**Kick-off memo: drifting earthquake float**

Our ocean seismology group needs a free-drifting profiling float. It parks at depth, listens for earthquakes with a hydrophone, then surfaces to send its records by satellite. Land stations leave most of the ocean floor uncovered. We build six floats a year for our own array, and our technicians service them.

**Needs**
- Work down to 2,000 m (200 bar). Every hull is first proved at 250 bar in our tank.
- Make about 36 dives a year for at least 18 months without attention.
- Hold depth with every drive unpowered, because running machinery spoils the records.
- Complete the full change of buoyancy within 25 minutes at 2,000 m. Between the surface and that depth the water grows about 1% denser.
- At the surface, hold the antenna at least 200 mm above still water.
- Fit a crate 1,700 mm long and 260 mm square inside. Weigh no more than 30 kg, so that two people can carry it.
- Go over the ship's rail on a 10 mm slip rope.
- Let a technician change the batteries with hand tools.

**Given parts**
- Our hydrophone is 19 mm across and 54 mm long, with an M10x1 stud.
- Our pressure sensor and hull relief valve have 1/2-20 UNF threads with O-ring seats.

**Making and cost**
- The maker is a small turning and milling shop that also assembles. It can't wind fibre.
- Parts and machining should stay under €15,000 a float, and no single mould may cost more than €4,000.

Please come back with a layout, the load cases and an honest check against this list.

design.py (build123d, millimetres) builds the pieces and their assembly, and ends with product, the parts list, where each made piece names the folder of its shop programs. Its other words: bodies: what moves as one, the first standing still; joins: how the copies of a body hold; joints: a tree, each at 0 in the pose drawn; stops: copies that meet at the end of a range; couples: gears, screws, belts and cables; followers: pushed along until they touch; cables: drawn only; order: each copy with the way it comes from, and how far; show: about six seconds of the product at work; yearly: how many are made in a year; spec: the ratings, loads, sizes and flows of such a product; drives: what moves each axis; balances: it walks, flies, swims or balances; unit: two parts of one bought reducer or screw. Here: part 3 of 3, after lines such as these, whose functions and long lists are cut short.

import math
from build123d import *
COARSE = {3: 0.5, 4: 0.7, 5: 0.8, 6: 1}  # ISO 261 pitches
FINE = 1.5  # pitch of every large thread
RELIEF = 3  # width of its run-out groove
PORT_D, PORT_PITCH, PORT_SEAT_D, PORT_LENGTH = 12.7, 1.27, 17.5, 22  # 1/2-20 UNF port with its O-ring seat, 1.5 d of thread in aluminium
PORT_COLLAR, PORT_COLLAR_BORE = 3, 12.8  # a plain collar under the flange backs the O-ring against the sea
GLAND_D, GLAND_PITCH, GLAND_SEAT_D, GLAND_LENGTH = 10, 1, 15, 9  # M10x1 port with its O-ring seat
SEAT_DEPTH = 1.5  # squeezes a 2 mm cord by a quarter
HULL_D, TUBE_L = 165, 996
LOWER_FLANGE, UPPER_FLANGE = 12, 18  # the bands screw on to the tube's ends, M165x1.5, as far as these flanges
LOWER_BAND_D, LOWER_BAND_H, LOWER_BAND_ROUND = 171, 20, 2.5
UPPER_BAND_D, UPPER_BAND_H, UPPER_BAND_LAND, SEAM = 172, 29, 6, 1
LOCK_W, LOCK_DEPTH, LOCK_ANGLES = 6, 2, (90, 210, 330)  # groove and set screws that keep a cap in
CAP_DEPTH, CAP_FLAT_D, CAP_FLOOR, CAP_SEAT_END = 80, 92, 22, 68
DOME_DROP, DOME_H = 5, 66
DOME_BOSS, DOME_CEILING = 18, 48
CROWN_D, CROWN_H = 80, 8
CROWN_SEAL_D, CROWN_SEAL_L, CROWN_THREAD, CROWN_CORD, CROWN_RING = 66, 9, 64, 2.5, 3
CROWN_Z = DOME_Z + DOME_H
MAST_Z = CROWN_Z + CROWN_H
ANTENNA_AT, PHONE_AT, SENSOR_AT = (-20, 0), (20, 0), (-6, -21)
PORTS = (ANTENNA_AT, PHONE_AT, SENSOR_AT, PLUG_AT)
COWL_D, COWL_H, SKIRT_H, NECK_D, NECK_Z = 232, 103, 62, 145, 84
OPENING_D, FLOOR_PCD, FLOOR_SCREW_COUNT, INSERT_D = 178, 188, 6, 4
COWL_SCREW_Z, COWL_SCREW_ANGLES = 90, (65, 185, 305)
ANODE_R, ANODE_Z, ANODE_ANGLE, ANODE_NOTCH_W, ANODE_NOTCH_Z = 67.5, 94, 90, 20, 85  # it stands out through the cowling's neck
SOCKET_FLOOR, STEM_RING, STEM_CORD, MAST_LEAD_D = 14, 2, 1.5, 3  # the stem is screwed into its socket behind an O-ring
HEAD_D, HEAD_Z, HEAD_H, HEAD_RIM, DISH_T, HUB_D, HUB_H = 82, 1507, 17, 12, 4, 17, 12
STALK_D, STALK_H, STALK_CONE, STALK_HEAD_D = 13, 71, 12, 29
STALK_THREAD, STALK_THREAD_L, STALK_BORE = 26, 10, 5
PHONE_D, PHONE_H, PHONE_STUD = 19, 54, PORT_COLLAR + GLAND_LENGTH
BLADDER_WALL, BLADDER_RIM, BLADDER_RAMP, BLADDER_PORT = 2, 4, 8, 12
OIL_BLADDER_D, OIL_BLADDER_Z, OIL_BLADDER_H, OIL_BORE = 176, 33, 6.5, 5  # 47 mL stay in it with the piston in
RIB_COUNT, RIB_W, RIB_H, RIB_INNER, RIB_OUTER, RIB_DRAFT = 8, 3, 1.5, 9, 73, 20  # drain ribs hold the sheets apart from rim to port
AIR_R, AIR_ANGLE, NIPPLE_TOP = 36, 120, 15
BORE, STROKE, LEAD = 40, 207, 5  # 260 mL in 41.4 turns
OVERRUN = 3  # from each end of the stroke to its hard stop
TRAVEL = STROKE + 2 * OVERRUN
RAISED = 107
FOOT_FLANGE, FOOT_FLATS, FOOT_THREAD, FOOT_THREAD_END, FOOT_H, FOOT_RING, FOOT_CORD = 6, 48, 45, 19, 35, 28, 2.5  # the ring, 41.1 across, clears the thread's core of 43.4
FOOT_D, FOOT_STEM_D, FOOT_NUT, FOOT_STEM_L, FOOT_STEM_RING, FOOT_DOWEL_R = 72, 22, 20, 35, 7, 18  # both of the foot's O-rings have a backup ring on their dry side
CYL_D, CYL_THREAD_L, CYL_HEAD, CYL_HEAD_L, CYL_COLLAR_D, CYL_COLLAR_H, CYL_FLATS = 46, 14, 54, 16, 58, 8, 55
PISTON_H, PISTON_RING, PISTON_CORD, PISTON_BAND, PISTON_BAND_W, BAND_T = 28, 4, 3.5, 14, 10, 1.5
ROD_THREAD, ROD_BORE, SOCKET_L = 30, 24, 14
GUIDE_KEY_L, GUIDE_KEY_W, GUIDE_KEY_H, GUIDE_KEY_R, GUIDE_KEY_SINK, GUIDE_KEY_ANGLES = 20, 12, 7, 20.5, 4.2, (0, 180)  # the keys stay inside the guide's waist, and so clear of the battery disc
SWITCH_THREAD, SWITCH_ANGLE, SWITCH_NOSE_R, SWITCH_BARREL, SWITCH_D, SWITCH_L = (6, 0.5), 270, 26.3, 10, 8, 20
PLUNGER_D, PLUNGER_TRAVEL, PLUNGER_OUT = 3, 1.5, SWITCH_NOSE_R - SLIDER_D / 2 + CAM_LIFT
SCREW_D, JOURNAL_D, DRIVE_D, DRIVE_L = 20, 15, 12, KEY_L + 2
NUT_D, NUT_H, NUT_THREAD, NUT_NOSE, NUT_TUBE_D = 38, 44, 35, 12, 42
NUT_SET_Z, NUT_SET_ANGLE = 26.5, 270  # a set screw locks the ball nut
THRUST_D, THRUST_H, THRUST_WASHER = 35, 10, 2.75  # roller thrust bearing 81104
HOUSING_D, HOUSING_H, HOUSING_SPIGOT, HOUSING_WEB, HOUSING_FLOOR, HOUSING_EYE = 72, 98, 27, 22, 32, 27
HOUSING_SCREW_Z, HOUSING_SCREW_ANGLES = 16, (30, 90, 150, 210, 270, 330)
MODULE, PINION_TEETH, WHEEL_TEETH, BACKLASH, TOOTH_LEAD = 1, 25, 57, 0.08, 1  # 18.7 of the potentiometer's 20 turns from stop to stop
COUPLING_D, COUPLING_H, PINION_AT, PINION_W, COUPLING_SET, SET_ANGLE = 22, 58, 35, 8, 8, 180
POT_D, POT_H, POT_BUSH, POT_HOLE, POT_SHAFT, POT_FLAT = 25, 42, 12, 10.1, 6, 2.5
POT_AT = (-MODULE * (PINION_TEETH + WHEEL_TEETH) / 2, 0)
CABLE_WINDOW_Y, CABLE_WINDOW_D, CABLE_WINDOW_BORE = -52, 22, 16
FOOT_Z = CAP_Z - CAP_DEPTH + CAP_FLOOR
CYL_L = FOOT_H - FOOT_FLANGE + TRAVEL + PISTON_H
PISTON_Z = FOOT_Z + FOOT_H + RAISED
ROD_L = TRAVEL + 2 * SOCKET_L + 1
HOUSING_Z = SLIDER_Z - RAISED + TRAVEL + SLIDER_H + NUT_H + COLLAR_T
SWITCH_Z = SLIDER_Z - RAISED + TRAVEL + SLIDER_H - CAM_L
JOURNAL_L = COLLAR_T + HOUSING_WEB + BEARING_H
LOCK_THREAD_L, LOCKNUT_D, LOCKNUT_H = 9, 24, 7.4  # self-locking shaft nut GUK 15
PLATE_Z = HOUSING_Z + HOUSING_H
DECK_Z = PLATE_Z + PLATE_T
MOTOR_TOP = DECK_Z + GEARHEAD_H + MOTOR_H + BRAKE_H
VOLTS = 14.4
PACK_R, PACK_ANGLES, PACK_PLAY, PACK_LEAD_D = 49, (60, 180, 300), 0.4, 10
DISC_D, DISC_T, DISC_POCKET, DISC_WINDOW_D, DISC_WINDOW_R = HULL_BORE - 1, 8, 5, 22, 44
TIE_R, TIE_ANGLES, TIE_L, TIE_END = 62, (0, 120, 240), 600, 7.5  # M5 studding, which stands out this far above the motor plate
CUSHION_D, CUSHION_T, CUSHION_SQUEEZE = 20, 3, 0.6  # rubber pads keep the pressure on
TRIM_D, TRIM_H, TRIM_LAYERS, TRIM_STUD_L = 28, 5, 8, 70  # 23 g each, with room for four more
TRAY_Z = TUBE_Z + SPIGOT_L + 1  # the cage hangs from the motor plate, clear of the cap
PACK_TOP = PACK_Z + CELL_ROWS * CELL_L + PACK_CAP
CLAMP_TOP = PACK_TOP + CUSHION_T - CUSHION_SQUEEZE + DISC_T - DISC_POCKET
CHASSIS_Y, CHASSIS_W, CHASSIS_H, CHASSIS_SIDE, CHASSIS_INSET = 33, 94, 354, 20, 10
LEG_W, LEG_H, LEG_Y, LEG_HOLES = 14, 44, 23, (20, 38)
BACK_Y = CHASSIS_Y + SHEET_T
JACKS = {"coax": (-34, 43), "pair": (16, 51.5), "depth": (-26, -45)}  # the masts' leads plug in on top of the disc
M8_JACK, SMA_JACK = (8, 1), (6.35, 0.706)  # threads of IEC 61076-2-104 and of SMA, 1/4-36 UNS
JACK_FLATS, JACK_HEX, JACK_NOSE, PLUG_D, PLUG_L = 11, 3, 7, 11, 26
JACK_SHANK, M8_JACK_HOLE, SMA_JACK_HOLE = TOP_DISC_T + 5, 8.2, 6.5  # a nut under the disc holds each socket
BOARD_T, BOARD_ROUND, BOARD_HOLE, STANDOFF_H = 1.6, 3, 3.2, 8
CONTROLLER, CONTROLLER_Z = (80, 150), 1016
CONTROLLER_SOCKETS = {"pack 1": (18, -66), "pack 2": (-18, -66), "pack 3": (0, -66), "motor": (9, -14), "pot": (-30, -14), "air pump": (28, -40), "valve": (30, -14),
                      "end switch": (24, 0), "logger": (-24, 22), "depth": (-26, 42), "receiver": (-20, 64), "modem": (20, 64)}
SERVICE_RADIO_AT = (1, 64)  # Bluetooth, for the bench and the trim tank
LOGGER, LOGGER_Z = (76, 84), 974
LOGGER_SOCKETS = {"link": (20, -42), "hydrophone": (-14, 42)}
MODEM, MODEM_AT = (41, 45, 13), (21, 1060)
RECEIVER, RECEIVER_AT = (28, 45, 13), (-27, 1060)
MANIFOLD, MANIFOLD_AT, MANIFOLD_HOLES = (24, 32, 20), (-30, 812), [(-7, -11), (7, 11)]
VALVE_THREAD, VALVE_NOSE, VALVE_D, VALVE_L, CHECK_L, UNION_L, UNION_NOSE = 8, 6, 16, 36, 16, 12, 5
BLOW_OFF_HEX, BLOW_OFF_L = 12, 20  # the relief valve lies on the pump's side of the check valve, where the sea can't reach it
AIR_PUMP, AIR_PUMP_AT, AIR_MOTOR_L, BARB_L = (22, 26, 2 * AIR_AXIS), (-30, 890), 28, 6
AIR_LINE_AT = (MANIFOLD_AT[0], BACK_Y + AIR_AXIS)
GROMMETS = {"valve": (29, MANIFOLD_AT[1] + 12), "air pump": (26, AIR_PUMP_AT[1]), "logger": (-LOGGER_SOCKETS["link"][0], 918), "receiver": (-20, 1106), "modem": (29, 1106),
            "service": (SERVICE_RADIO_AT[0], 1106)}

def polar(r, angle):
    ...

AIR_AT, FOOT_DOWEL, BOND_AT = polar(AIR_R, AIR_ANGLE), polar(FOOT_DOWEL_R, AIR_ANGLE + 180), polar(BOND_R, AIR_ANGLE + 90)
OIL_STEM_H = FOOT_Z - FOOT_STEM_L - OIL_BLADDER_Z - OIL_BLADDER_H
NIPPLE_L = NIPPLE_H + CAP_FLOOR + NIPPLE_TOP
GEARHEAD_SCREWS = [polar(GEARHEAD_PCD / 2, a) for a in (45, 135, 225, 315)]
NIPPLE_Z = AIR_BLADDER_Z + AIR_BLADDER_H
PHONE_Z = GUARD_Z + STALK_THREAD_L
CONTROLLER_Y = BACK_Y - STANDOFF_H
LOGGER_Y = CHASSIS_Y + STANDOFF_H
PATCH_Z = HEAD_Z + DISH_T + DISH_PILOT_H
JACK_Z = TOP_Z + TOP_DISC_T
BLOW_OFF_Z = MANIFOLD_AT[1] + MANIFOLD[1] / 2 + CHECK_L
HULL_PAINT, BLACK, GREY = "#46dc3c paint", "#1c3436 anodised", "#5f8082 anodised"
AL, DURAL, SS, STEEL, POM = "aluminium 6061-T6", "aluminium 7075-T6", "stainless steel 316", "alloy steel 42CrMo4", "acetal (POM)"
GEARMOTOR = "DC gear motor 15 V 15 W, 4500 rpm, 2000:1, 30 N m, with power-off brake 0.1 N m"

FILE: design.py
BALL_SCREW = "ball screw 20 x 5 with screw-in nut, 36 kN static, ends machined"
THRUST_BEARING = "cylindrical roller thrust bearing 81104, 20 x 35 x 10"
POTENTIOMETER = "20-turn precision potentiometer 10 kOhm, bush M10x0.75, with anti-turn lug"
END_SWITCH = "plunger limit switch M6x0.5, normally closed, 24 V 20 mA, opens after 0.3 of its 1.5 mm"


def male(d, pitch, z0, z1, at=(0, 0)):
    return {"male": True, "d": d, "pitch": pitch, "from": [*at, z0], "to": [*at, z1]}


def female(d, pitch, z0, z1, at=(0, 0)):
    return {**male(d, pitch, z0, z1, at), "male": False}


def copies(name, first, last):
    return [f"{name}-{k}" for k in range(first, last + 1)]


MADE = {
    "Hull tube": (AL, HULL_PAINT, [male(HULL_D, FINE, 0, LOWER_BAND_H - LOWER_FLANGE), male(HULL_D, FINE, TUBE_L, TUBE_L - UPPER_BAND_H + UPPER_FLANGE)]),
    "Lower band": (AL, GREY, [female(HULL_D, FINE, LOWER_BAND_H, LOWER_FLANGE + RELIEF)]),
    "Upper band": (AL, GREY, [female(HULL_D, FINE, 0, UPPER_BAND_H - UPPER_FLANGE - RELIEF)]),
    "Bottom cap": (AL, BLACK),
    "Top dome": (AL, "#f07850 paint", [female(CROWN_THREAD, FINE, DOME_H - CROWN_SEAL_L - 2, DOME_CEILING)]),
    "Mast plate": (AL, BLACK, [male(CROWN_THREAD, FINE, -DOME_BOSS, -CROWN_SEAL_L - RELIEF), *[female(PORT_D, PORT_PITCH, CROWN_H - PORT_COLLAR, -DOME_BOSS, at) for at in PORTS]]),
    "Damper ring": ("PVC", "#6fa896 plastic"),
    "Cowling": ("HDPE", "#46dc3c plastic"),
    "Cowling floor": ("HDPE", "#1e3a30 plastic"),
    "Antenna base": (AL, HULL_PAINT, [male(PORT_D, PORT_PITCH, -PORT_LENGTH, -PORT_COLLAR - 2 * PORT_PITCH), female(GLAND_D, GLAND_PITCH, SOCKET_FLOOR, SOCKET_FLOOR - GLAND_LENGTH)]),
    "Antenna stem": (AL, HULL_PAINT, [male(GLAND_D, GLAND_PITCH, -GLAND_LENGTH, -2 * GLAND_PITCH)]),
    "Antenna dish": (AL, HULL_PAINT),
    "Radome": ("PVC", "#46dc3c plastic"),
    "Hydrophone stalk": (AL, "dark grey paint", [male(PORT_D, PORT_PITCH, -PORT_LENGTH, -PORT_COLLAR - 2 * PORT_PITCH), male(STALK_THREAD, FINE, STALK_H + STALK_THREAD_L, STALK_H + RELIEF)]),
    "Hydrophone guard": (POM, "#b4463c plastic", [female(STALK_THREAD, FINE, 0, STALK_THREAD_L + 1)]),
    "Oil bladder top": ("rubber NBR", "black rubber"),
    "Oil bladder bottom": ("rubber NBR", "black rubber"),
    "Air bladder top": ("rubber NBR", "black rubber"),
    "Air bladder bottom": ("rubber NBR", "black rubber"),
    "Oil stem": (AL, BLACK, [male(GLAND_D, GLAND_PITCH, OIL_STEM_H + GLAND_LENGTH, OIL_STEM_H + 2 * GLAND_PITCH)]),
    "Air nipple": (SS, "stainless steel", [male(GLAND_D, GLAND_PITCH, NIPPLE_L, NIPPLE_L - NIPPLE_TOP - 3)]),
    "Cylinder foot": (AL, BLACK, [male(FOOT_THREAD, FINE, FOOT_THREAD_END, FOOT_FLANGE + RELIEF), male(FOOT_NUT, FINE, -FOOT_STEM_L, 2 - CAP_FLOOR - RELIEF),
                                  female(GLAND_D, GLAND_PITCH, SEAT_DEPTH - FOOT_STEM_L, GLAND_LENGTH + 2 - FOOT_STEM_L)]),
    "Oil cylinder": (DURAL, GREY, [female(FOOT_THREAD, FINE, 0, CYL_THREAD_L), male(CYL_HEAD, FINE, CYL_L, CYL_L - CYL_HEAD_L + RELIEF)]),
    "Piston": (DURAL, "aluminium", [female(ROD_THREAD, FINE, PISTON_H, PISTON_H - SOCKET_L + RELIEF)]),
    "Piston rod": (DURAL, "aluminium", [male(ROD_THREAD, FINE, 0, SOCKET_L + 1), male(ROD_THREAD, FINE, ROD_L, ROD_L - SOCKET_L - 1)]),
    "Guide piston": (DURAL, "aluminium", [female(ROD_THREAD, FINE, 0, SOCKET_L - RELIEF)]),
    "Guide key": ("phosphor bronze", "bronze"),
    "Guide cylinder": (DURAL, "aluminium", [female(CYL_HEAD, FINE, 0, CYL_HEAD_L + 1)]),
    "Bearing housing": (AL, "aluminium"),
    "Thrust collar": (STEEL, "blackened steel"),
    "Coupling": (STEEL, "blackened steel"),
    "Pot wheel": (AL, "aluminium"),
    "Motor plate": (AL, "aluminium"),
    "Battery disc": (POM, "white plastic"),
    "Trim weight": (SS, "stainless steel"),
    "Chassis": ("aluminium 5052-H32", "aluminium"),
    "Top disc": (POM, "white plastic"),
    "Air manifold": (AL, "aluminium"),
    "Controller board": ("FR4", "green plastic"),
    "Acquisition board": ("FR4", "green plastic"),
    "Chassis leg": (AL, "aluminium"),
}
HARD_RINGS = {"Plate O-ring": "ORING 62x2.5", "Port O-ring": "ORING 12.5x2", "Gland O-ring": "ORING 10x2", "Antenna O-ring": "ORING 10.5x1.5"}  # they hold the sea with no backup ring
STANDARD = {
    "Hull O-ring": "ORING 141x3.5", "Stem O-ring": "ORING 19x2", "Foot O-ring": "ORING 36x2.5",
    "Piston O-ring": "ORING 34x3.5", "Band screw": "ISO4026 M5x10", "Damper screw": "ISO4762 M4x35", "Desiccant screw": "ISO4762 M4x25", "Cowling screw": "ISO7380 M4x12",
    "Floor screw": "ISO7380 M3x8", "Anode screw": "ISO4762 M4x25", "Housing screw": "ISO7380 M6x16", "Coupling screw": "ISO4026 M4x5", "Wheel screw": "ISO4026 M3x5", "Screw M5x16": "ISO4762 M5x16",
    "Screw M4x12": "ISO4762 M4x12", "Screw M4x8": "ISO4762 M4x8", "Screw M3x6": "ISO7380 M3x6", "Screw M3x25": "ISO4762 M3x25", "Nut M4": "ISO4032 M4", "Nut M5": "ISO4032 M5",
    "Nipple nut": "ISO4032 M10x1", "Pot nut": "ISO4035 M10x0.75", "Switch nut": "ISO4035 M6x0.5", "Thin nut M5": "ISO4035 M5", "Washer M5": "ISO7089 M5", "Trim stud": f"ISO4017 M5x{TRIM_STUD_L}", "Dowel": "ISO2338 4x12",
    "Socket nut": "ISO4035 M8x1", "Bonding screw": "ISO4762 M4x12", "Pack pad": f"FOOT {CUSHION_D}x{CUSHION_T}",
    "Damper washer": "ISO7089 M4", "Damper nut": "ISO10511 M4", "Tie nut": "ISO7040 M5", "Floor insert": "INSERT M3x4", "Ball nut screw": "ISO4026 M4x6",
    "Standoff": "STANDOFF M3x8", "Clinch nut M3": "CLINCH M3", "Clinch nut M4": "CLINCH M4", "Bearing inner ring": "BEARING 6002", "Bearing outer ring": "BEARING 6002",
}
WETTED = ("Band screw", "Damper screw", "Damper washer", "Damper nut", "Cowling screw", "Floor screw", "Floor insert", "Anode screw")  # grade A4 in the sea
PORT_THREAD, UNION_THREAD = [male(PORT_D, PORT_PITCH, -PORT_COLLAR, -PORT_LENGTH)], [male(5, COARSE[5], 0, -UNION_NOSE)]
UNITS = {
    "Gearmotor": {"bought": GEARMOTOR, "finish": "black paint", "grams": 1100, "threads": [female(5, COARSE[5], 0, 11, at) for at in GEARHEAD_SCREWS]},
    "Gearmotor shaft": {"bought": GEARMOTOR, "finish": "steel", "grams": 48},
    "Ball screw": {"bought": BALL_SCREW, "finish": "steel", "grams": 650, "threads": [male(JOURNAL_D, 1, JOURNAL_L + LOCK_THREAD_L, JOURNAL_L - 1)]},
    "Ball nut": {"bought": BALL_SCREW, "finish": "steel", "grams": 330, "threads": [male(NUT_THREAD, FINE, 0, -NUT_NOSE)]},
    "Thrust rollers": {"bought": THRUST_BEARING, "finish": "steel", "grams": 24},
    "Thrust washer": {"bought": THRUST_BEARING, "finish": "steel", "grams": 13},
    "Locknut": {"bought": "self-locking shaft nut GUK 15, M15x1", "finish": "zinc steel", "material": "steel C45", "grams": 11, "threads": [female(JOURNAL_D, 1, 0, 5)]},
    "Key": {"bought": "parallel key DIN 6885 A 4x4x25", "finish": "steel", "material": "steel C45", "grams": 3},
    "Potentiometer": {"bought": POTENTIOMETER, "finish": "blue plastic", "grams": 38, "threads": [male(GLAND_D, 0.75, 0, -POT_BUSH)]},
    "Potentiometer shaft": {"bought": POTENTIOMETER, "finish": "steel", "grams": 8},
    "End switch": {"bought": END_SWITCH, "finish": "stainless steel", "grams": 4, "threads": [male(*SWITCH_THREAD, 0, SWITCH_BARREL)]},
    "Switch plunger": {"bought": END_SWITCH, "finish": "steel", "grams": 0.8},
    "Foot nut": {"bought": "ISO4035 M20x1.5", "finish": BLACK, "material": AL},  # of the foot's own metal, like the oil stem
    "Bonding washer": {"bought": "toothed lock washer DIN 6797 A 4.3", "finish": "zinc steel", "material": "spring steel", "grams": 0.1},
    "Tie rod": {"bought": f"ROD M5x{TIE_L}", "finish": "aluminium", "material": AL},
    "Sintered disc": {"bought": "porous sintered filter disc 8 x 3, 20 micron", "finish": "stainless steel", "material": SS, "grams": 0.8},
    "Hull backup ring": {"bought": "split PTFE backup ring 143.5 x 149 x 1.4", "finish": "white plastic", "material": "PTFE", "grams": 3.8, "flexible": True},
    "Backup ring": {"bought": "split PTFE backup ring 34 x 40 x 1.4", "finish": "white plastic", "material": "PTFE", "grams": 1, "flexible": True},
    "Foot backup ring": {"bought": "split PTFE backup ring 36.1 x 40 x 1.4", "finish": "white plastic", "material": "PTFE", "grams": 0.7, "flexible": True},
    "Stem backup ring": {"bought": "split PTFE backup ring 18.9 x 22 x 1.4", "finish": "white plastic", "material": "PTFE", "grams": 0.3, "flexible": True},
    "Piston band": {"bought": "split PTFE guide band 37 x 40 x 9.8", "finish": "brown plastic", "material": "PTFE", "grams": 4, "flexible": True},
    "Guide band": {"bought": "split PTFE guide band 49 x 52 x 4.8", "finish": "brown plastic", "material": "PTFE", "grams": 2, "flexible": True},
    "Battery pack": {"bought": "primary lithium battery pack 14.4 V 26 Ah, 8 D cells, with protection diodes, fuse and thermistor", "finish": "#2850a0 plastic", "grams": 840},
    "Hydrophone": {"bought": "piezoceramic hydrophone 0.1 Hz to 10 kHz, 350 bar, titanium stud M10x1 with plain collar", "finish": "black rubber", "grams": 45, "threads": [male(GLAND_D, GLAND_PITCH, -PORT_COLLAR, -PHONE_STUD)]},
    "Patch antenna": {"bought": "ceramic patch antenna for Iridium, GPS and 2.4 GHz, 40 x 7, tuned for potting, 350 bar", "finish": "beige plastic", "grams": 28},
    "Pressure sensor": {"bought": "absolute pressure sensor 300 bar, 3.3 V, titanium, 1/2-20 UNF", "finish": "dark grey paint", "material": "titanium grade 2", "grams": 30, "threads": PORT_THREAD},
    "Vacuum plug": {"bought": "hull relief valve with vacuum port, opens at 0.7 bar inside, holds 350 bar outside, 1/2-20 UNF, hard anodised", "finish": BLACK, "material": AL, "grams": 16, "threads": PORT_THREAD},
    "Bleed plug": {"bought": "screw plug M10x1 with flange and hexagon socket, 400 bar", "finish": "zinc steel", "material": "steel C45", "grams": 14, "threads": [male(GLAND_D, GLAND_PITCH, 0, -GLAND_LENGTH - 3)]},
    "Modem": {"bought": "Iridium satellite modem 5 V 1.5 W, 1.5 A in bursts", "finish": "aluminium", "grams": 35},
    "GPS receiver": {"bought": "GPS receiver 5 V 0.2 W with second pulse, antenna switch and amplifier", "finish": "aluminium", "grams": 20},
    "Air pump": {"bought": "diaphragm air pump 15 V 3 W", "finish": "black plastic", "grams": 40},
    "Air valve": {"bought": "latching solenoid valve 15 V 5 W, 350 bar, M8x1", "finish": "stainless steel", "grams": 50, "threads": [male(VALVE_THREAD, 1, 0, -VALVE_NOSE)]},
    "Check valve": {"bought": "check valve 350 bar, M5 male and female", "finish": "stainless steel", "material": SS, "grams": 10, "threads": [*UNION_THREAD, female(5, COARSE[5], CHECK_L, CHECK_L - UNION_NOSE - 1)]},
    "Relief valve": {"bought": "in-line air relief valve, vents at 0.6 bar, M5, with hose barb", "finish": "brass", "grams": 8, "threads": UNION_THREAD},
    "Tube fitting": {"bought": "compression fitting M5 for 3 mm tube, 350 bar", "finish": "stainless steel", "material": SS, "grams": 4, "threads": UNION_THREAD},
    "Grommet": {"bought": "split rubber grommet 5 x 16 x 2", "finish": "black rubber", "material": "rubber NBR", "grams": 1.3},
    "Plate grommet": {"bought": "rubber grommet 16 x 22 x 6", "finish": "black rubber", "material": "rubber NBR", "grams": 2.2},
    "Lead socket": {"bought": "keyed panel socket M8, 4 poles, shielded, with pigtail", "finish": "nickel", "grams": 5, "threads": [male(*M8_JACK, 0, -JACK_SHANK), male(*M8_JACK, JACK_HEX + JACK_NOSE, JACK_HEX)]},
    "Lead plug": {"bought": "keyed cable plug M8, 4 poles, shielded, field wired", "finish": "black plastic", "grams": 5, "threads": [female(*M8_JACK, 1, JACK_NOSE)]},
    "Coax socket": {"bought": "SMA panel socket with pigtail", "finish": "brass", "grams": 4, "threads": [male(*SMA_JACK, 0, -JACK_SHANK), male(*SMA_JACK, JACK_HEX + JACK_NOSE, JACK_HEX)]},
    "Coax nut": {"bought": "SMA panel nut, 1/4-36 UNS", "finish": "brass", "grams": 0.5, "threads": [female(*SMA_JACK, 0, 2.5)]},
    "Coax plug": {"bought": "SMA cable plug with boot", "finish": "brass", "grams": 4, "threads": [female(*SMA_JACK, 1, JACK_NOSE)]},
    "Potting": {"bought": "epoxy potting resin", "finish": "black plastic", "grams": 4.5},
    "Head potting": {"bought": "polyurethane potting resin", "finish": "black plastic", "grams": 2.5},
    "Anode": {"bought": "zinc pencil anode 16 x 25", "finish": "zinc", "material": "zinc", "grams": 31},
    "Desiccant": {"bought": "silica gel canister 40 x 14", "finish": "orange plastic", "grams": 16},
}


RISE, FALL, REAR, FORE, RIGHT = (0, 0, 1), (0, 0, -1), (0, 1, 0), (0, -1, 0), (1, 0, 0)
PLUG_Y, LOGGER_PLUG_Y, RADIO_Y = CONTROLLER_Y - BOARD_T - 6, LOGGER_Y + BOARD_T + 3.4, BACK_Y + 10  # where the leads leave their plugs
LOOP_R, LOOP_TOP, LOOP_BOTTOM = 48, CROWN_Z - DOME_BOSS - 22, JACK_Z + JACK_HEX + PLUG_L + 18  # service loop under the dome
COIL_R, COIL_Z = 50, (FOOT_Z + 48, TRAY_Z - 22)  # one turn in the air line takes up whatever angle the engine's threads stop at


def run(d, finish, *points):
    return {"d": d, "finish": finish, "through": [["hull", list(at), list(way)] for at, way in points]}


def helix(r, first, last, z0, z1, steps):
    """Points of a lead that winds round the axis from one angle to another."""
    turn = r * math.radians(last - first)
    length = math.hypot(turn, z1 - z0)
    return [((*polar(r, a), z0 + (z1 - z0) * k / steps), (*polar(turn / length, a + 90), (z1 - z0) / length)) for k in range(steps + 1) for a in [first + (last - first) * k / steps]]


def plug(name, way, reach=18):
    """A lead that runs along the controller's face and turns into its socket."""
    x, y = CONTROLLER_SOCKETS[name]
    return [((x, PLUG_Y - reach, CONTROLLER_Z + y - way[2] * reach), way), ((x, PLUG_Y, CONTROLLER_Z + y), REAR)]


def through_grommet(name):
    x, z = GROMMETS[name]
    return [((x, BACK_Y + 1, z), FORE), ((x, CHASSIS_Y - 3, z), FORE)]


def pack_lead(k, *way_round):
    x, y = CONTROLLER_SOCKETS[f"pack {k}"]
    foot = polar(PACK_R, PACK_ANGLES[k - 1])
    return run(4, "#c0281e plastic", ((*foot, PACK_TOP), RISE), ((*foot, CLAMP_TOP + 6), RISE), *way_round, ((x / 4, CABLE_WINDOW_Y, PLATE_Z - 10), RISE), ((x / 4, CABLE_WINDOW_Y, DECK_Z + 20), RISE),
               ((x, CABLE_WINDOW_Y, MOTOR_TOP - 20), RISE), ((x, 0, CONTROLLER_Z + y), REAR), ((x, PLUG_Y, CONTROLLER_Z + y), REAR))


def radio_lead(name, size, at):
    x, z = GROMMETS[name]
    return run(2.5, "grey plastic", ((x, RADIO_Y, at[1] + size[1] / 2), RISE), ((x, RADIO_Y, z - 9), RISE), *through_grommet(name), ((x, PLUG_Y, z), FORE), *plug(name, FALL, 13))


def service_loop(port, z, first, last, jack):
    """From a mast's foot round the dome, so that the dome lifts off before it is unplugged, and down to its plug."""
    return [((*port, z), FALL), ((*port, CROWN_Z - DOME_BOSS - 2), FALL), *helix(LOOP_R, first, last, LOOP_TOP, LOOP_BOTTOM, 6), ((*JACKS[jack], JACK_Z + JACK_HEX + PLUG_L), FALL)]


def pigtail(jack):
    return [((*JACKS[jack], JACK_Z - JACK_SHANK - k), FALL) for k in (0, 5)]


def logger_plug(name):
    x, y = LOGGER_SOCKETS[name]
    return (-x, LOGGER_PLUG_Y, LOGGER_Z + y - math.copysign(5, y)), FALL


# Rails: 14.4 V from three lithium packs (26 Ah each, a 3 A fuse and a pair of diodes each; leads 1-3 to J1-J3), 2.5 A at most.
#   When the sea drives the motor, Q5 burns its 4.8 W at most in R15 and holds this rail under 19 V; all on it bears 30 V.
#   3.3 V, 0.1 A, from U2 for processor, sensors and service radio. 5 V, 2 A, from U6 for modem and receiver, on at the surface only.
#   The acquisition board is switched by Q6, off in store. It steps 14.4 V down to 3.3 V and takes 2.7 mA: with 36 dives, 38 Ah a year.
# Piston motor, 0.9 A at 200 bar, limited to 1.14 A: bridge U3, J4.1-2, lead 4. Its brake, 0.13 A: Q1, J4.3-4, lead 4, released only by the bridge's inputs.
# End switch: J13, lead 19. The retract signal runs through it, so that it stops the motor and sets the brake whatever the processor does; extending stays free.
# Potentiometer, which sets the stroke's ends and is powered only while it is read: analogue input, J8, lead 5.
# Air pump, 0.2 A: Q2, J5, lead 6. Latching valve, 0.3 A pulses: bridge U4, J6, lead 7.
# Acquisition board: supply, serial link, ascend line and second pulse, J10, lead 8. GPS receiver with that pulse: J12, lead 9. Modem: J11, lead 10.
# Pressure sensor: I2C, loop 11 to the top disc, pigtail 12 to J9. Hydrophone: shielded loop 13, pigtail 14 to J2 of the acquisition board.
# Antenna: coax loop 15, pigtail 16 to the receiver's switch, 17 on to the modem and 18 to the socket on the service radio U7.
# No lead fits another's socket on the controller: JST XH 2 for the three like packs, XH 3 potentiometer, XH 4 motor, XH 5 receiver, XH 6 acquisition board;
#   PH 2 air pump, PH 3 valve, PH 4 pressure sensor, PH 5 modem; ZH 2 end switch.
# A sealed float has no stop button: a magnet on the hull closes SW1 and holds the processor in reset, with every drive and the recorder off.
CABLES = [
    pack_lead(1, *helix(PACK_R - 1, 45, -55, CLAMP_TOP + 60, HOUSING_Z - 30, 2)),
    pack_lead(2, *helix(PACK_R - 1, 192, 235, CLAMP_TOP + 60, HOUSING_Z - 60, 1)),
    pack_lead(3, ((14, CABLE_WINDOW_Y, SWITCH_Z), RISE), ((0, CABLE_WINDOW_Y, HOUSING_Z + 30), RISE)),
    run(4.5, "black rubber", ((CONTROLLER_SOCKETS["motor"][0], 0, MOTOR_TOP), RISE), *plug("motor", RISE)),
    run(3, "grey plastic", ((*POT_AT, DECK_Z + POT_H), RISE), ((*POT_AT, MOTOR_TOP), RISE), *plug("pot", RISE)),
    run(2, "black rubber", ((AIR_PUMP_AT[0] + AIR_PUMP[0] / 2 + AIR_MOTOR_L, AIR_LINE_AT[1], AIR_PUMP_AT[1]), RIGHT), ((GROMMETS["air pump"][0] - 8, AIR_LINE_AT[1], AIR_PUMP_AT[1]), RIGHT),
        *through_grommet("air pump"), ((28, 4, MOTOR_TOP), RISE), *plug("air pump", RISE)),
    run(2, "black rubber", ((MANIFOLD_AT[0] + MANIFOLD[0] / 2 + VALVE_L, AIR_LINE_AT[1], MANIFOLD_AT[1]), RIGHT),
        *through_grommet("valve"), ((36, 2, GROMMETS["valve"][1] + 28), RISE), ((36, 0, MOTOR_TOP + 30), RISE), *plug("valve", RISE)),
    run(3, "grey plastic", logger_plug("link"), ((GROMMETS["logger"][0], LOGGER_PLUG_Y, GROMMETS["logger"][1] + 10), FALL), *through_grommet("logger"), ((-24, 4, MOTOR_TOP + 24), RISE), *plug("logger", RISE)),
    radio_lead("receiver", RECEIVER, RECEIVER_AT),
    radio_lead("modem", MODEM, MODEM_AT),
    run(MAST_LEAD_D, "blue plastic", *service_loop(SENSOR_AT, MAST_Z - PORT_LENGTH, 300, 565, "depth")),
    run(MAST_LEAD_D, "blue plastic", *pigtail("depth"), ((CONTROLLER_SOCKETS["depth"][0], -5, CONTROLLER_Z + CONTROLLER_SOCKETS["depth"][1]), REAR), plug("depth", FALL)[1]),
    run(MAST_LEAD_D, "black rubber", *service_loop(PHONE_AT, PHONE_Z - PHONE_STUD, 50, 395, "pair")),
    run(MAST_LEAD_D, "black rubber", *pigtail("pair"), ((*JACKS["pair"], MODEM_AT[1] - 18), FALL), logger_plug("hydrophone")),
    run(MAST_LEAD_D, "brown plastic", *service_loop(ANTENNA_AT, PATCH_Z, 225, 455, "coax")),
    run(MAST_LEAD_D, "brown plastic", *pigtail("coax"), ((*JACKS["coax"], RECEIVER_AT[1] + RECEIVER[1] / 2), FALL)),
    run(MAST_LEAD_D, "brown plastic", ((RECEIVER_AT[0] + RECEIVER[0] / 2, RADIO_Y, RECEIVER_AT[1]), RIGHT), ((MODEM_AT[0] - MODEM[0] / 2, RADIO_Y, MODEM_AT[1]), RIGHT)),
    run(1.2, "grey plastic", ((RECEIVER_AT[0] + RECEIVER[0] / 2, RADIO_Y, RECEIVER_AT[1] + 15), RIGHT), ((-6, RADIO_Y, RECEIVER_AT[1] + 25), RISE), *through_grommet("service"),
        ((SERVICE_RADIO_AT[0], CONTROLLER_Y - BOARD_T - 2.5, CONTROLLER_Z + SERVICE_RADIO_AT[1] + 6), FALL)),
    run(2.5, "grey plastic", ((*polar(SWITCH_NOSE_R + SWITCH_L, SWITCH_ANGLE), SWITCH_Z), FORE), *[((0, CABLE_WINDOW_Y - 5, z), RISE) for z in (SWITCH_Z + 11, PLATE_Z - 10, DECK_Z + 20)],
        ((CONTROLLER_SOCKETS["end switch"][0], CABLE_WINDOW_Y - 5, MOTOR_TOP), RISE), *plug("end switch", RISE, 26)),
    run(3, "stainless steel", ((*AIR_AT, NIPPLE_Z + NIPPLE_L + UNION_L), RISE), *helix(COIL_R, AIR_ANGLE + 35, AIR_ANGLE + 325, *COIL_Z, 6),
        *[((*polar(DISC_WINDOW_R, AIR_ANGLE), z), RISE) for z in (TRAY_Z, CLAMP_TOP + 30)], ((*AIR_LINE_AT, HOUSING_Z - 40), RISE), ((*AIR_LINE_AT, MANIFOLD_AT[1] - MANIFOLD[1] / 2 - UNION_L), RISE)),
    run(5, "white plastic", ((*AIR_LINE_AT, BLOW_OFF_Z + BLOW_OFF_L), RISE), ((*AIR_LINE_AT, AIR_PUMP_AT[1] - AIR_PUMP[1] / 2 - BARB_L), RISE)),
]


def put(names, way=RISE, travel=40):
    return {"put": [names] if isinstance(names, str) else names, "from": list(way), "travel": travel}


def put_radially(name, first, angles, travel=25):
    return [put(f"{name}-{first + k}", (*polar(1, a), 0), travel) for k, a in enumerate(angles)]


def group(name, *steps):
    return {"group": name, "steps": list(steps)}


ORDER = [
    put("Bottom cap-1"),
    put("Hull backup ring-1", RISE, 30),
    put(copies("Hull O-ring", 1, 2), RISE, 30),
    put("Dowel-2", RISE, 110),
    group("foot", put("Cylinder foot-1"), put("Stem backup ring-1", FALL, 35), put("Stem O-ring-1", FALL, 30), put("Foot backup ring-1", RISE, 15), put("Foot O-ring-1", RISE, 15),
          put("Gland O-ring-1", FALL, 10)),
    put("@foot", RISE, 130),
    put("Foot nut-1", FALL, 20),
    put("Bonding washer-1", RISE, 100),
    put("Bonding screw-1", RISE, 110),
    group("cowling", put("Cowling-1"), put(copies("Floor insert", 1, FLOOR_SCREW_COUNT), FALL, 12)),
    put("@cowling", FALL, 50),
    *put_radially("Cowling screw", 1, COWL_SCREW_ANGLES),
    *put_radially("Anode", 1, [ANODE_ANGLE]),
    *put_radially("Anode screw", 1, [ANODE_ANGLE], 35),
    group("nipple", put("Air nipple-1"), put("Sintered disc-1", FALL, 10)),
    group("air bladder", put("Air bladder top-1"), put("@nipple", RISE, 10), put("Air bladder bottom-1", FALL, 10), put("Gland O-ring-2", RISE, 35)),
    put("@air bladder", FALL, 110),
    put("Nipple nut-1", RISE, 110),
    put("Tube fitting-1", RISE, 110),
    group("oil bladder", put("Oil bladder top-1"), put("Oil stem-1", RISE, 10), put("Oil bladder bottom-1", FALL, 10)),
    put("@oil bladder", FALL, 80),
    put("Cowling floor-1", FALL, 20),
    put(copies("Floor screw", 1, FLOOR_SCREW_COUNT), FALL, 20),
    put("Oil cylinder-1", RISE, 100),
    group("ram", put("Piston-1"), put("Backup ring-1", FALL, 15), put("Piston O-ring-1", FALL, 15), put("Piston band-1", RISE, 20), put("Piston rod-1", RISE, 20), put("Guide piston-1", RISE, 20),
          put("Guide band-1", FALL, 10), put("Guide band-2", RISE, 10)),
    put("@ram", RISE, 145),
    put("Gland O-ring-4", RISE, 275),
    put("Bleed plug-1", RISE, 285),  # after the oil is let in under vacuum through its port
    put(["Ball nut-1", "Ball screw-1"], RISE, 150),
    *put_radially("Ball nut screw", 1, [NUT_SET_ANGLE]),
    put("Guide cylinder-1", RISE, 380),
    *put_radially("Guide key", 1, GUIDE_KEY_ANGLES),
    *put_radially("Screw M4x12", 1, GUIDE_KEY_ANGLES),
    group("tray", put("Battery disc-1"), put(copies("Trim stud", 1, 2), FALL, TRIM_STUD_L + 5), put(copies("Nut M5", 1, 2), RISE, TRIM_STUD_L), put(copies("Tie rod", 1, 3), RISE, 20),
          put(copies("Washer M5", 1, 3), FALL, 15), put(copies("Tie nut", 1, 3), FALL, 15), put(copies("Washer M5", 4, 6), RISE, TIE_L), put(copies("Thin nut M5", 1, 3), RISE, TIE_L)),
    put("@tray", RISE, 580),
    *[put(copies("Trim weight", 2 * k + 1, 2 * k + 2), RISE, TIE_L) for k in range(TRIM_LAYERS)],
    put(copies("Tie nut", 10, 11), RISE, TIE_L),
    *[step for k in (1, 2, 3) for step in (group(f"pack {k}", put(f"Battery pack-{k}"), put(copies("Pack pad", 2 * k - 1, 2 * k), RISE, 10)), put(f"@pack {k}", RISE, TIE_L))],
    put("Battery disc-2", RISE, 350),
    put(copies("Washer M5", 7, 9), RISE, 350),
    put(copies("Tie nut", 4, 6), RISE, 350),
    put(copies("Thin nut M5", 4, 6), RISE, 25),
    group("switch", put(["End switch-1", "Switch plunger-1"]), put("Switch nut-1", REAR, 15)),
    put("@switch", FORE, 30),
    put("Thrust collar-1", RISE, 80),
    put(["Thrust rollers-1", "Thrust washer-1"], RISE, 80),
    put("Bearing housing-1", RISE, 130),
    *put_radially("Housing screw", 1, HOUSING_SCREW_ANGLES),
    put(["Bearing inner ring-1", "Bearing outer ring-1"], RISE, 85),
    put("Locknut-1", RISE, 75),
    put("Key-1", RIGHT, 40),
    put("Coupling-1", RISE, 65),
    put("Coupling screw-1", (*polar(1, SET_ANGLE), 0), 30),
    put("Dowel-1", RISE, 15),
    group("drive", put("Motor plate-1"), put("Plate grommet-1", RISE, 12), put(copies("Chassis leg", 1, 2), RISE, 10), put(copies("Screw M5x16", 9, 10), FALL, 25),
          put(["Gearmotor-1", "Gearmotor shaft-1"], RISE, 45), put(copies("Screw M5x16", 1, 4), FALL, 25), put("Key-2", RIGHT, 10),
          put(["Potentiometer-1", "Potentiometer shaft-1"], RISE, 35), put("Pot nut-1", FALL, 25), put("Pot wheel-1", FALL, 20), put("Wheel screw-1", (*polar(1, 180), 0), 30)),
    put("@drive", RISE, 45),
    put(copies("Screw M5x16", 5, 8), RISE, 170),
    put(copies("Tie nut", 7, 9), RISE, 25),
    group("chassis", put("Chassis-1"), put(copies("Standoff", 1, 6), REAR, 15), put(copies("Standoff", 7, 10) + copies("Clinch nut M3", 1, 8), FORE, 20), put(copies("Clinch nut M4", 1, 2), FALL, 8),
          put(copies("Grommet", 1, len(GROMMETS)), REAR, 10)),
    put("@chassis", RISE, 170),
    *put_radially("Screw M4x8", 1, (0, 180) * len(LEG_HOLES)),
    put("Controller board-1", FORE, 30),
    put(copies("Screw M3x6", 1, 6), FORE, 15),
    group("air block", put("Air manifold-1"), put("Tube fitting-2", FALL, 10), put("Check valve-1", RISE, 10), put("Relief valve-1", RISE, 10), put("Air valve-1", RIGHT, 10)),
    put("@air block", REAR, 30),
    put(["Acquisition board-1", "Modem-1", "GPS receiver-1", "Air pump-1"], REAR, 30),
    put(copies("Screw M3x6", 7, 16) + copies("Screw M3x25", 1, 2), REAR, 30),
    group("top disc", put("Top disc-1"), put([*copies("Lead socket", 1, 2), "Coax socket-1"], RISE, 15), put([*copies("Socket nut", 1, 2), "Coax nut-1"], FALL, 10),
          put("Desiccant-1", RISE, 10), put("Desiccant screw-1", RISE, 30), put("Nut M4-1", FALL, 10)),
    put("@top disc", RISE, 20),
    put(copies("Screw M4x12", 3, 4), RISE, 20),
    group("tube", put("Hull tube-1"), put("Damper ring-1", FALL, 730), *put_radially("Damper washer", 1, (0, 180), 50), *put_radially("Damper screw", 1, [0], 60),
          *put_radially("Damper nut", 1, [180], 50), put("Lower band-1", FALL, 15), put("Upper band-1", RISE, 20)),
    put("@tube", RISE, 1000),
    *put_radially("Band screw", 1, LOCK_ANGLES),
    put([*copies("Lead plug", 1, 2), "Coax plug-1"], RISE, 45),  # with the head held above the hull
    group("stem", put("Antenna stem-1"), put("Antenna O-ring-1", FALL, 20)),
    group("antenna", put("Antenna base-1"), put("@stem", RISE, 30), put("Antenna dish-1", RISE, 20), put("Patch antenna-1", RISE, 10),
          {"put": ["Head potting-1"], "in_place": "poured"}, put("Radome-1", RISE, 20), {"put": ["Potting-1"], "in_place": "poured"}),
    group("plate", put("Mast plate-1"), put("Plate O-ring-1", FALL, 20)),
    group("head", put("Top dome-1"), put("Hull backup ring-2", FALL, 30), put(copies("Hull O-ring", 3, 4), FALL, 30), put("@plate", RISE, 30), put(copies("Port O-ring", 1, 4), RISE, 10), put("Hydrophone stalk-1", RISE, 30),
          put("Gland O-ring-3", RISE, 10), put("Hydrophone-1", RISE, 15), put("Hydrophone guard-1", RISE, 70), put("@antenna", RISE, 30), put("Pressure sensor-1", RISE, 30),
          put("Vacuum plug-1", RISE, 30), put("Anode-2", RISE, 30), put("Anode screw-2", RISE, 35)),
    put("@head", RISE, 50),
    *put_radially("Band screw", 4, LOCK_ANGLES),
]

TORQUE, LIMIT_TORQUE = 30, 32.7  # N m from the gearhead at 1.05 A, and at the bridge's limit
SCREW_EFFICIENCY, ROLLER_FRICTION, SEAL_DRAG = 0.9, 0.004, 800  # the drag of seal and keys in N
SEA_BAR = 200  # at 2,000 m
SEA_LOAD = round(SEA_BAR / 10 * math.pi * BORE**2 / 4, -2)  # N on the piston


def thrust(torque):
    """N at the piston, after the ball screw, the thrust bearing and the seal."""
    arm = LEAD / (2 * math.pi * SCREW_EFFICIENCY) + ROLLER_FRICTION * (SCREW_D + THRUST_D) / 4
    return round(1000 * torque / arm - SEAL_DRAG, -2)


product = {
    "name": "Seismic profiling float",
    "yearly": 6,
    "pieces": {
        **{name: {"folder": name.lower().replace(" ", "_"), "material": material, "finish": finish, **({"threads": threads[0]} if threads else {})} for name, (material, finish, *threads) in MADE.items()},
        **{name: {"bought": size, **({"material": SS, "finish": "stainless steel"} if name in WETTED else {})} for name, size in STANDARD.items()},
        **{name: {"bought": f"{size}, NBR 90 Shore A", "material": "rubber NBR", "finish": "black rubber"} for name, size in HARD_RINGS.items()},
        **UNITS,
    },
    "bodies": {
        "hull": ["Bottom cap-1"],
        "piston": ["Piston-1", "Bleed plug-1", "Gland O-ring-4", "Piston O-ring-1", "Backup ring-1", "Piston band-1", "Piston rod-1", "Guide piston-1", "Ball nut-1", "Ball nut screw-1",
                   *copies("Guide band", 1, 2), *copies("Guide key", 1, 2), *copies("Screw M4x12", 1, 2)],
        "screw": ["Ball screw-1", "Thrust collar-1", "Thrust rollers-1", "Bearing inner ring-1", "Locknut-1", "Coupling-1", "Coupling screw-1", "Gearmotor shaft-1", *copies("Key", 1, 2)],
        "pot": ["Potentiometer shaft-1", "Pot wheel-1", "Wheel screw-1"],
        "plunger": ["Switch plunger-1"],
    },

    "joins": [
        ["Damper ring-1", "Hull tube-1", "clamp"],
        ["Antenna dish-1", "Antenna stem-1", "glue"], ["Patch antenna-1", "Antenna dish-1", "glue"], ["Radome-1", "Antenna dish-1", "glue"],
        ["Head potting-1", "Patch antenna-1", "glue"], ["Head potting-1", "Radome-1", "glue"],
        # The resin also grips the coax and fills the room under the stem's stud, so that no water reaches the hull
        ["Potting-1", "Antenna stem-1", "glue"], ["Potting-1", "Antenna base-1", "glue"],
        *[[name, f"Battery pack-{k // 2 + 1}", "glue"] for k, name in enumerate(copies("Pack pad", 1, 6))],
        # The bladders are vulcanised at their seams and to their stems
        ["Oil bladder top-1", "Oil stem-1", "glue"], ["Oil bladder bottom-1", "Oil bladder top-1", "glue"], ["Air bladder top-1", "Air nipple-1", "glue"], ["Air bladder bottom-1", "Air bladder top-1", "glue"],
        *[[name, "Cowling-1", "press"] for name in copies("Floor insert", 1, FLOOR_SCREW_COUNT)],  # their knurls are melted in
        ["Sintered disc-1", "Air nipple-1", "press"], ["Dowel-1", "Bearing housing-1", "press"], ["Dowel-2", "Bottom cap-1", "press"], ["Bearing outer ring-1", "Bearing housing-1", "press"],
        *[[name, "Chassis-1", "press"] for name in copies("Standoff", 1, 10) + copies("Clinch nut M3", 1, 8) + copies("Clinch nut M4", 1, 2)],
    ],
    "joints": [
        {"name": "piston", "type": "slide", "on": "hull", "moves": "piston", "at": [0, 0, PISTON_Z], "axis": [0, 0, 1], "range": [-RAISED, TRAVEL - RAISED]},
        {"name": "screw", "type": "hinge", "on": "hull", "moves": "screw", "at": [0, 0, HOUSING_Z + HOUSING_WEB], "axis": [0, 0, 1]},
        {"name": "pot", "type": "hinge", "on": "hull", "moves": "pot", "at": [*POT_AT, DECK_Z], "axis": [0, 0, 1]},
        {"name": "end switch", "type": "slide", "on": "hull", "moves": "plunger", "at": [0, -SWITCH_NOSE_R, SWITCH_Z], "axis": list(FORE), "range": [0, PLUNGER_TRAVEL]},
    ],
    "stops": [
        {"joint": "piston", "at": -RAISED, "between": ["Piston-1", "Cylinder foot-1"]},
        {"joint": "piston", "at": TRAVEL - RAISED, "between": ["Ball nut-1", "Thrust collar-1"]},
    ],
    "couples": [
        {"follows": "screw", "drive": "piston", "ratio": -360 / LEAD, "between": ["Ball screw-1", "Ball nut-1"], "unit": True},
        {"follows": "pot", "drive": "screw", "ratio": -PINION_TEETH / WHEEL_TEETH, "between": ["Pot wheel-1", "Coupling-1"]},
    ],
    "followers": [{"joint": "end switch", "between": ["Switch plunger-1", "Guide piston-1"], "toward": -1}],
    "drives": [{"joint": "piston", "by": ["Gearmotor-1", "Gearmotor shaft-1"], "rated": thrust(TORQUE), "peak": thrust(LIMIT_TORQUE), "speed": 0.19, "brake": True}],
    "balances": True,
    "cables": CABLES,
    # Leads are plugged as their ends come in, the engine's threads get a locking compound and the bands' a sealing paste
    "order": ORDER,
    "show": [{"move": {"piston": OVERRUN + STROKE - RAISED}, "seconds": 1.5}, {"move": {"piston": OVERRUN - RAISED}, "seconds": 3}, {"move": {"piston": 0}, "seconds": 1.5}],
    "spec": {
        "grams": 26000,
        "size": [COWL_D, COWL_D, HEAD_Z + HEAD_H], "volts": VOLTS,
        # The same 200 bar presses on the hull from outside
        "loads": [{"in": "Oil cylinder-1", "bar": SEA_BAR}, {"joint": "piston", "newtons": SEA_LOAD}],
        "work": [{"drive": "piston", "by": "motor", "out": "piston", "travel": TRAVEL, "newtons": SEA_LOAD, "rated": thrust(TORQUE)}],
        "flows": [{"of": "oil", "bar": SEA_BAR, "in": [0, 0, FOOT_Z + FOOT_H + 5], "out": [BLADDER_PORT, 0, OIL_BLADDER_Z + RIB_H], "bore": 4}],
    },
}
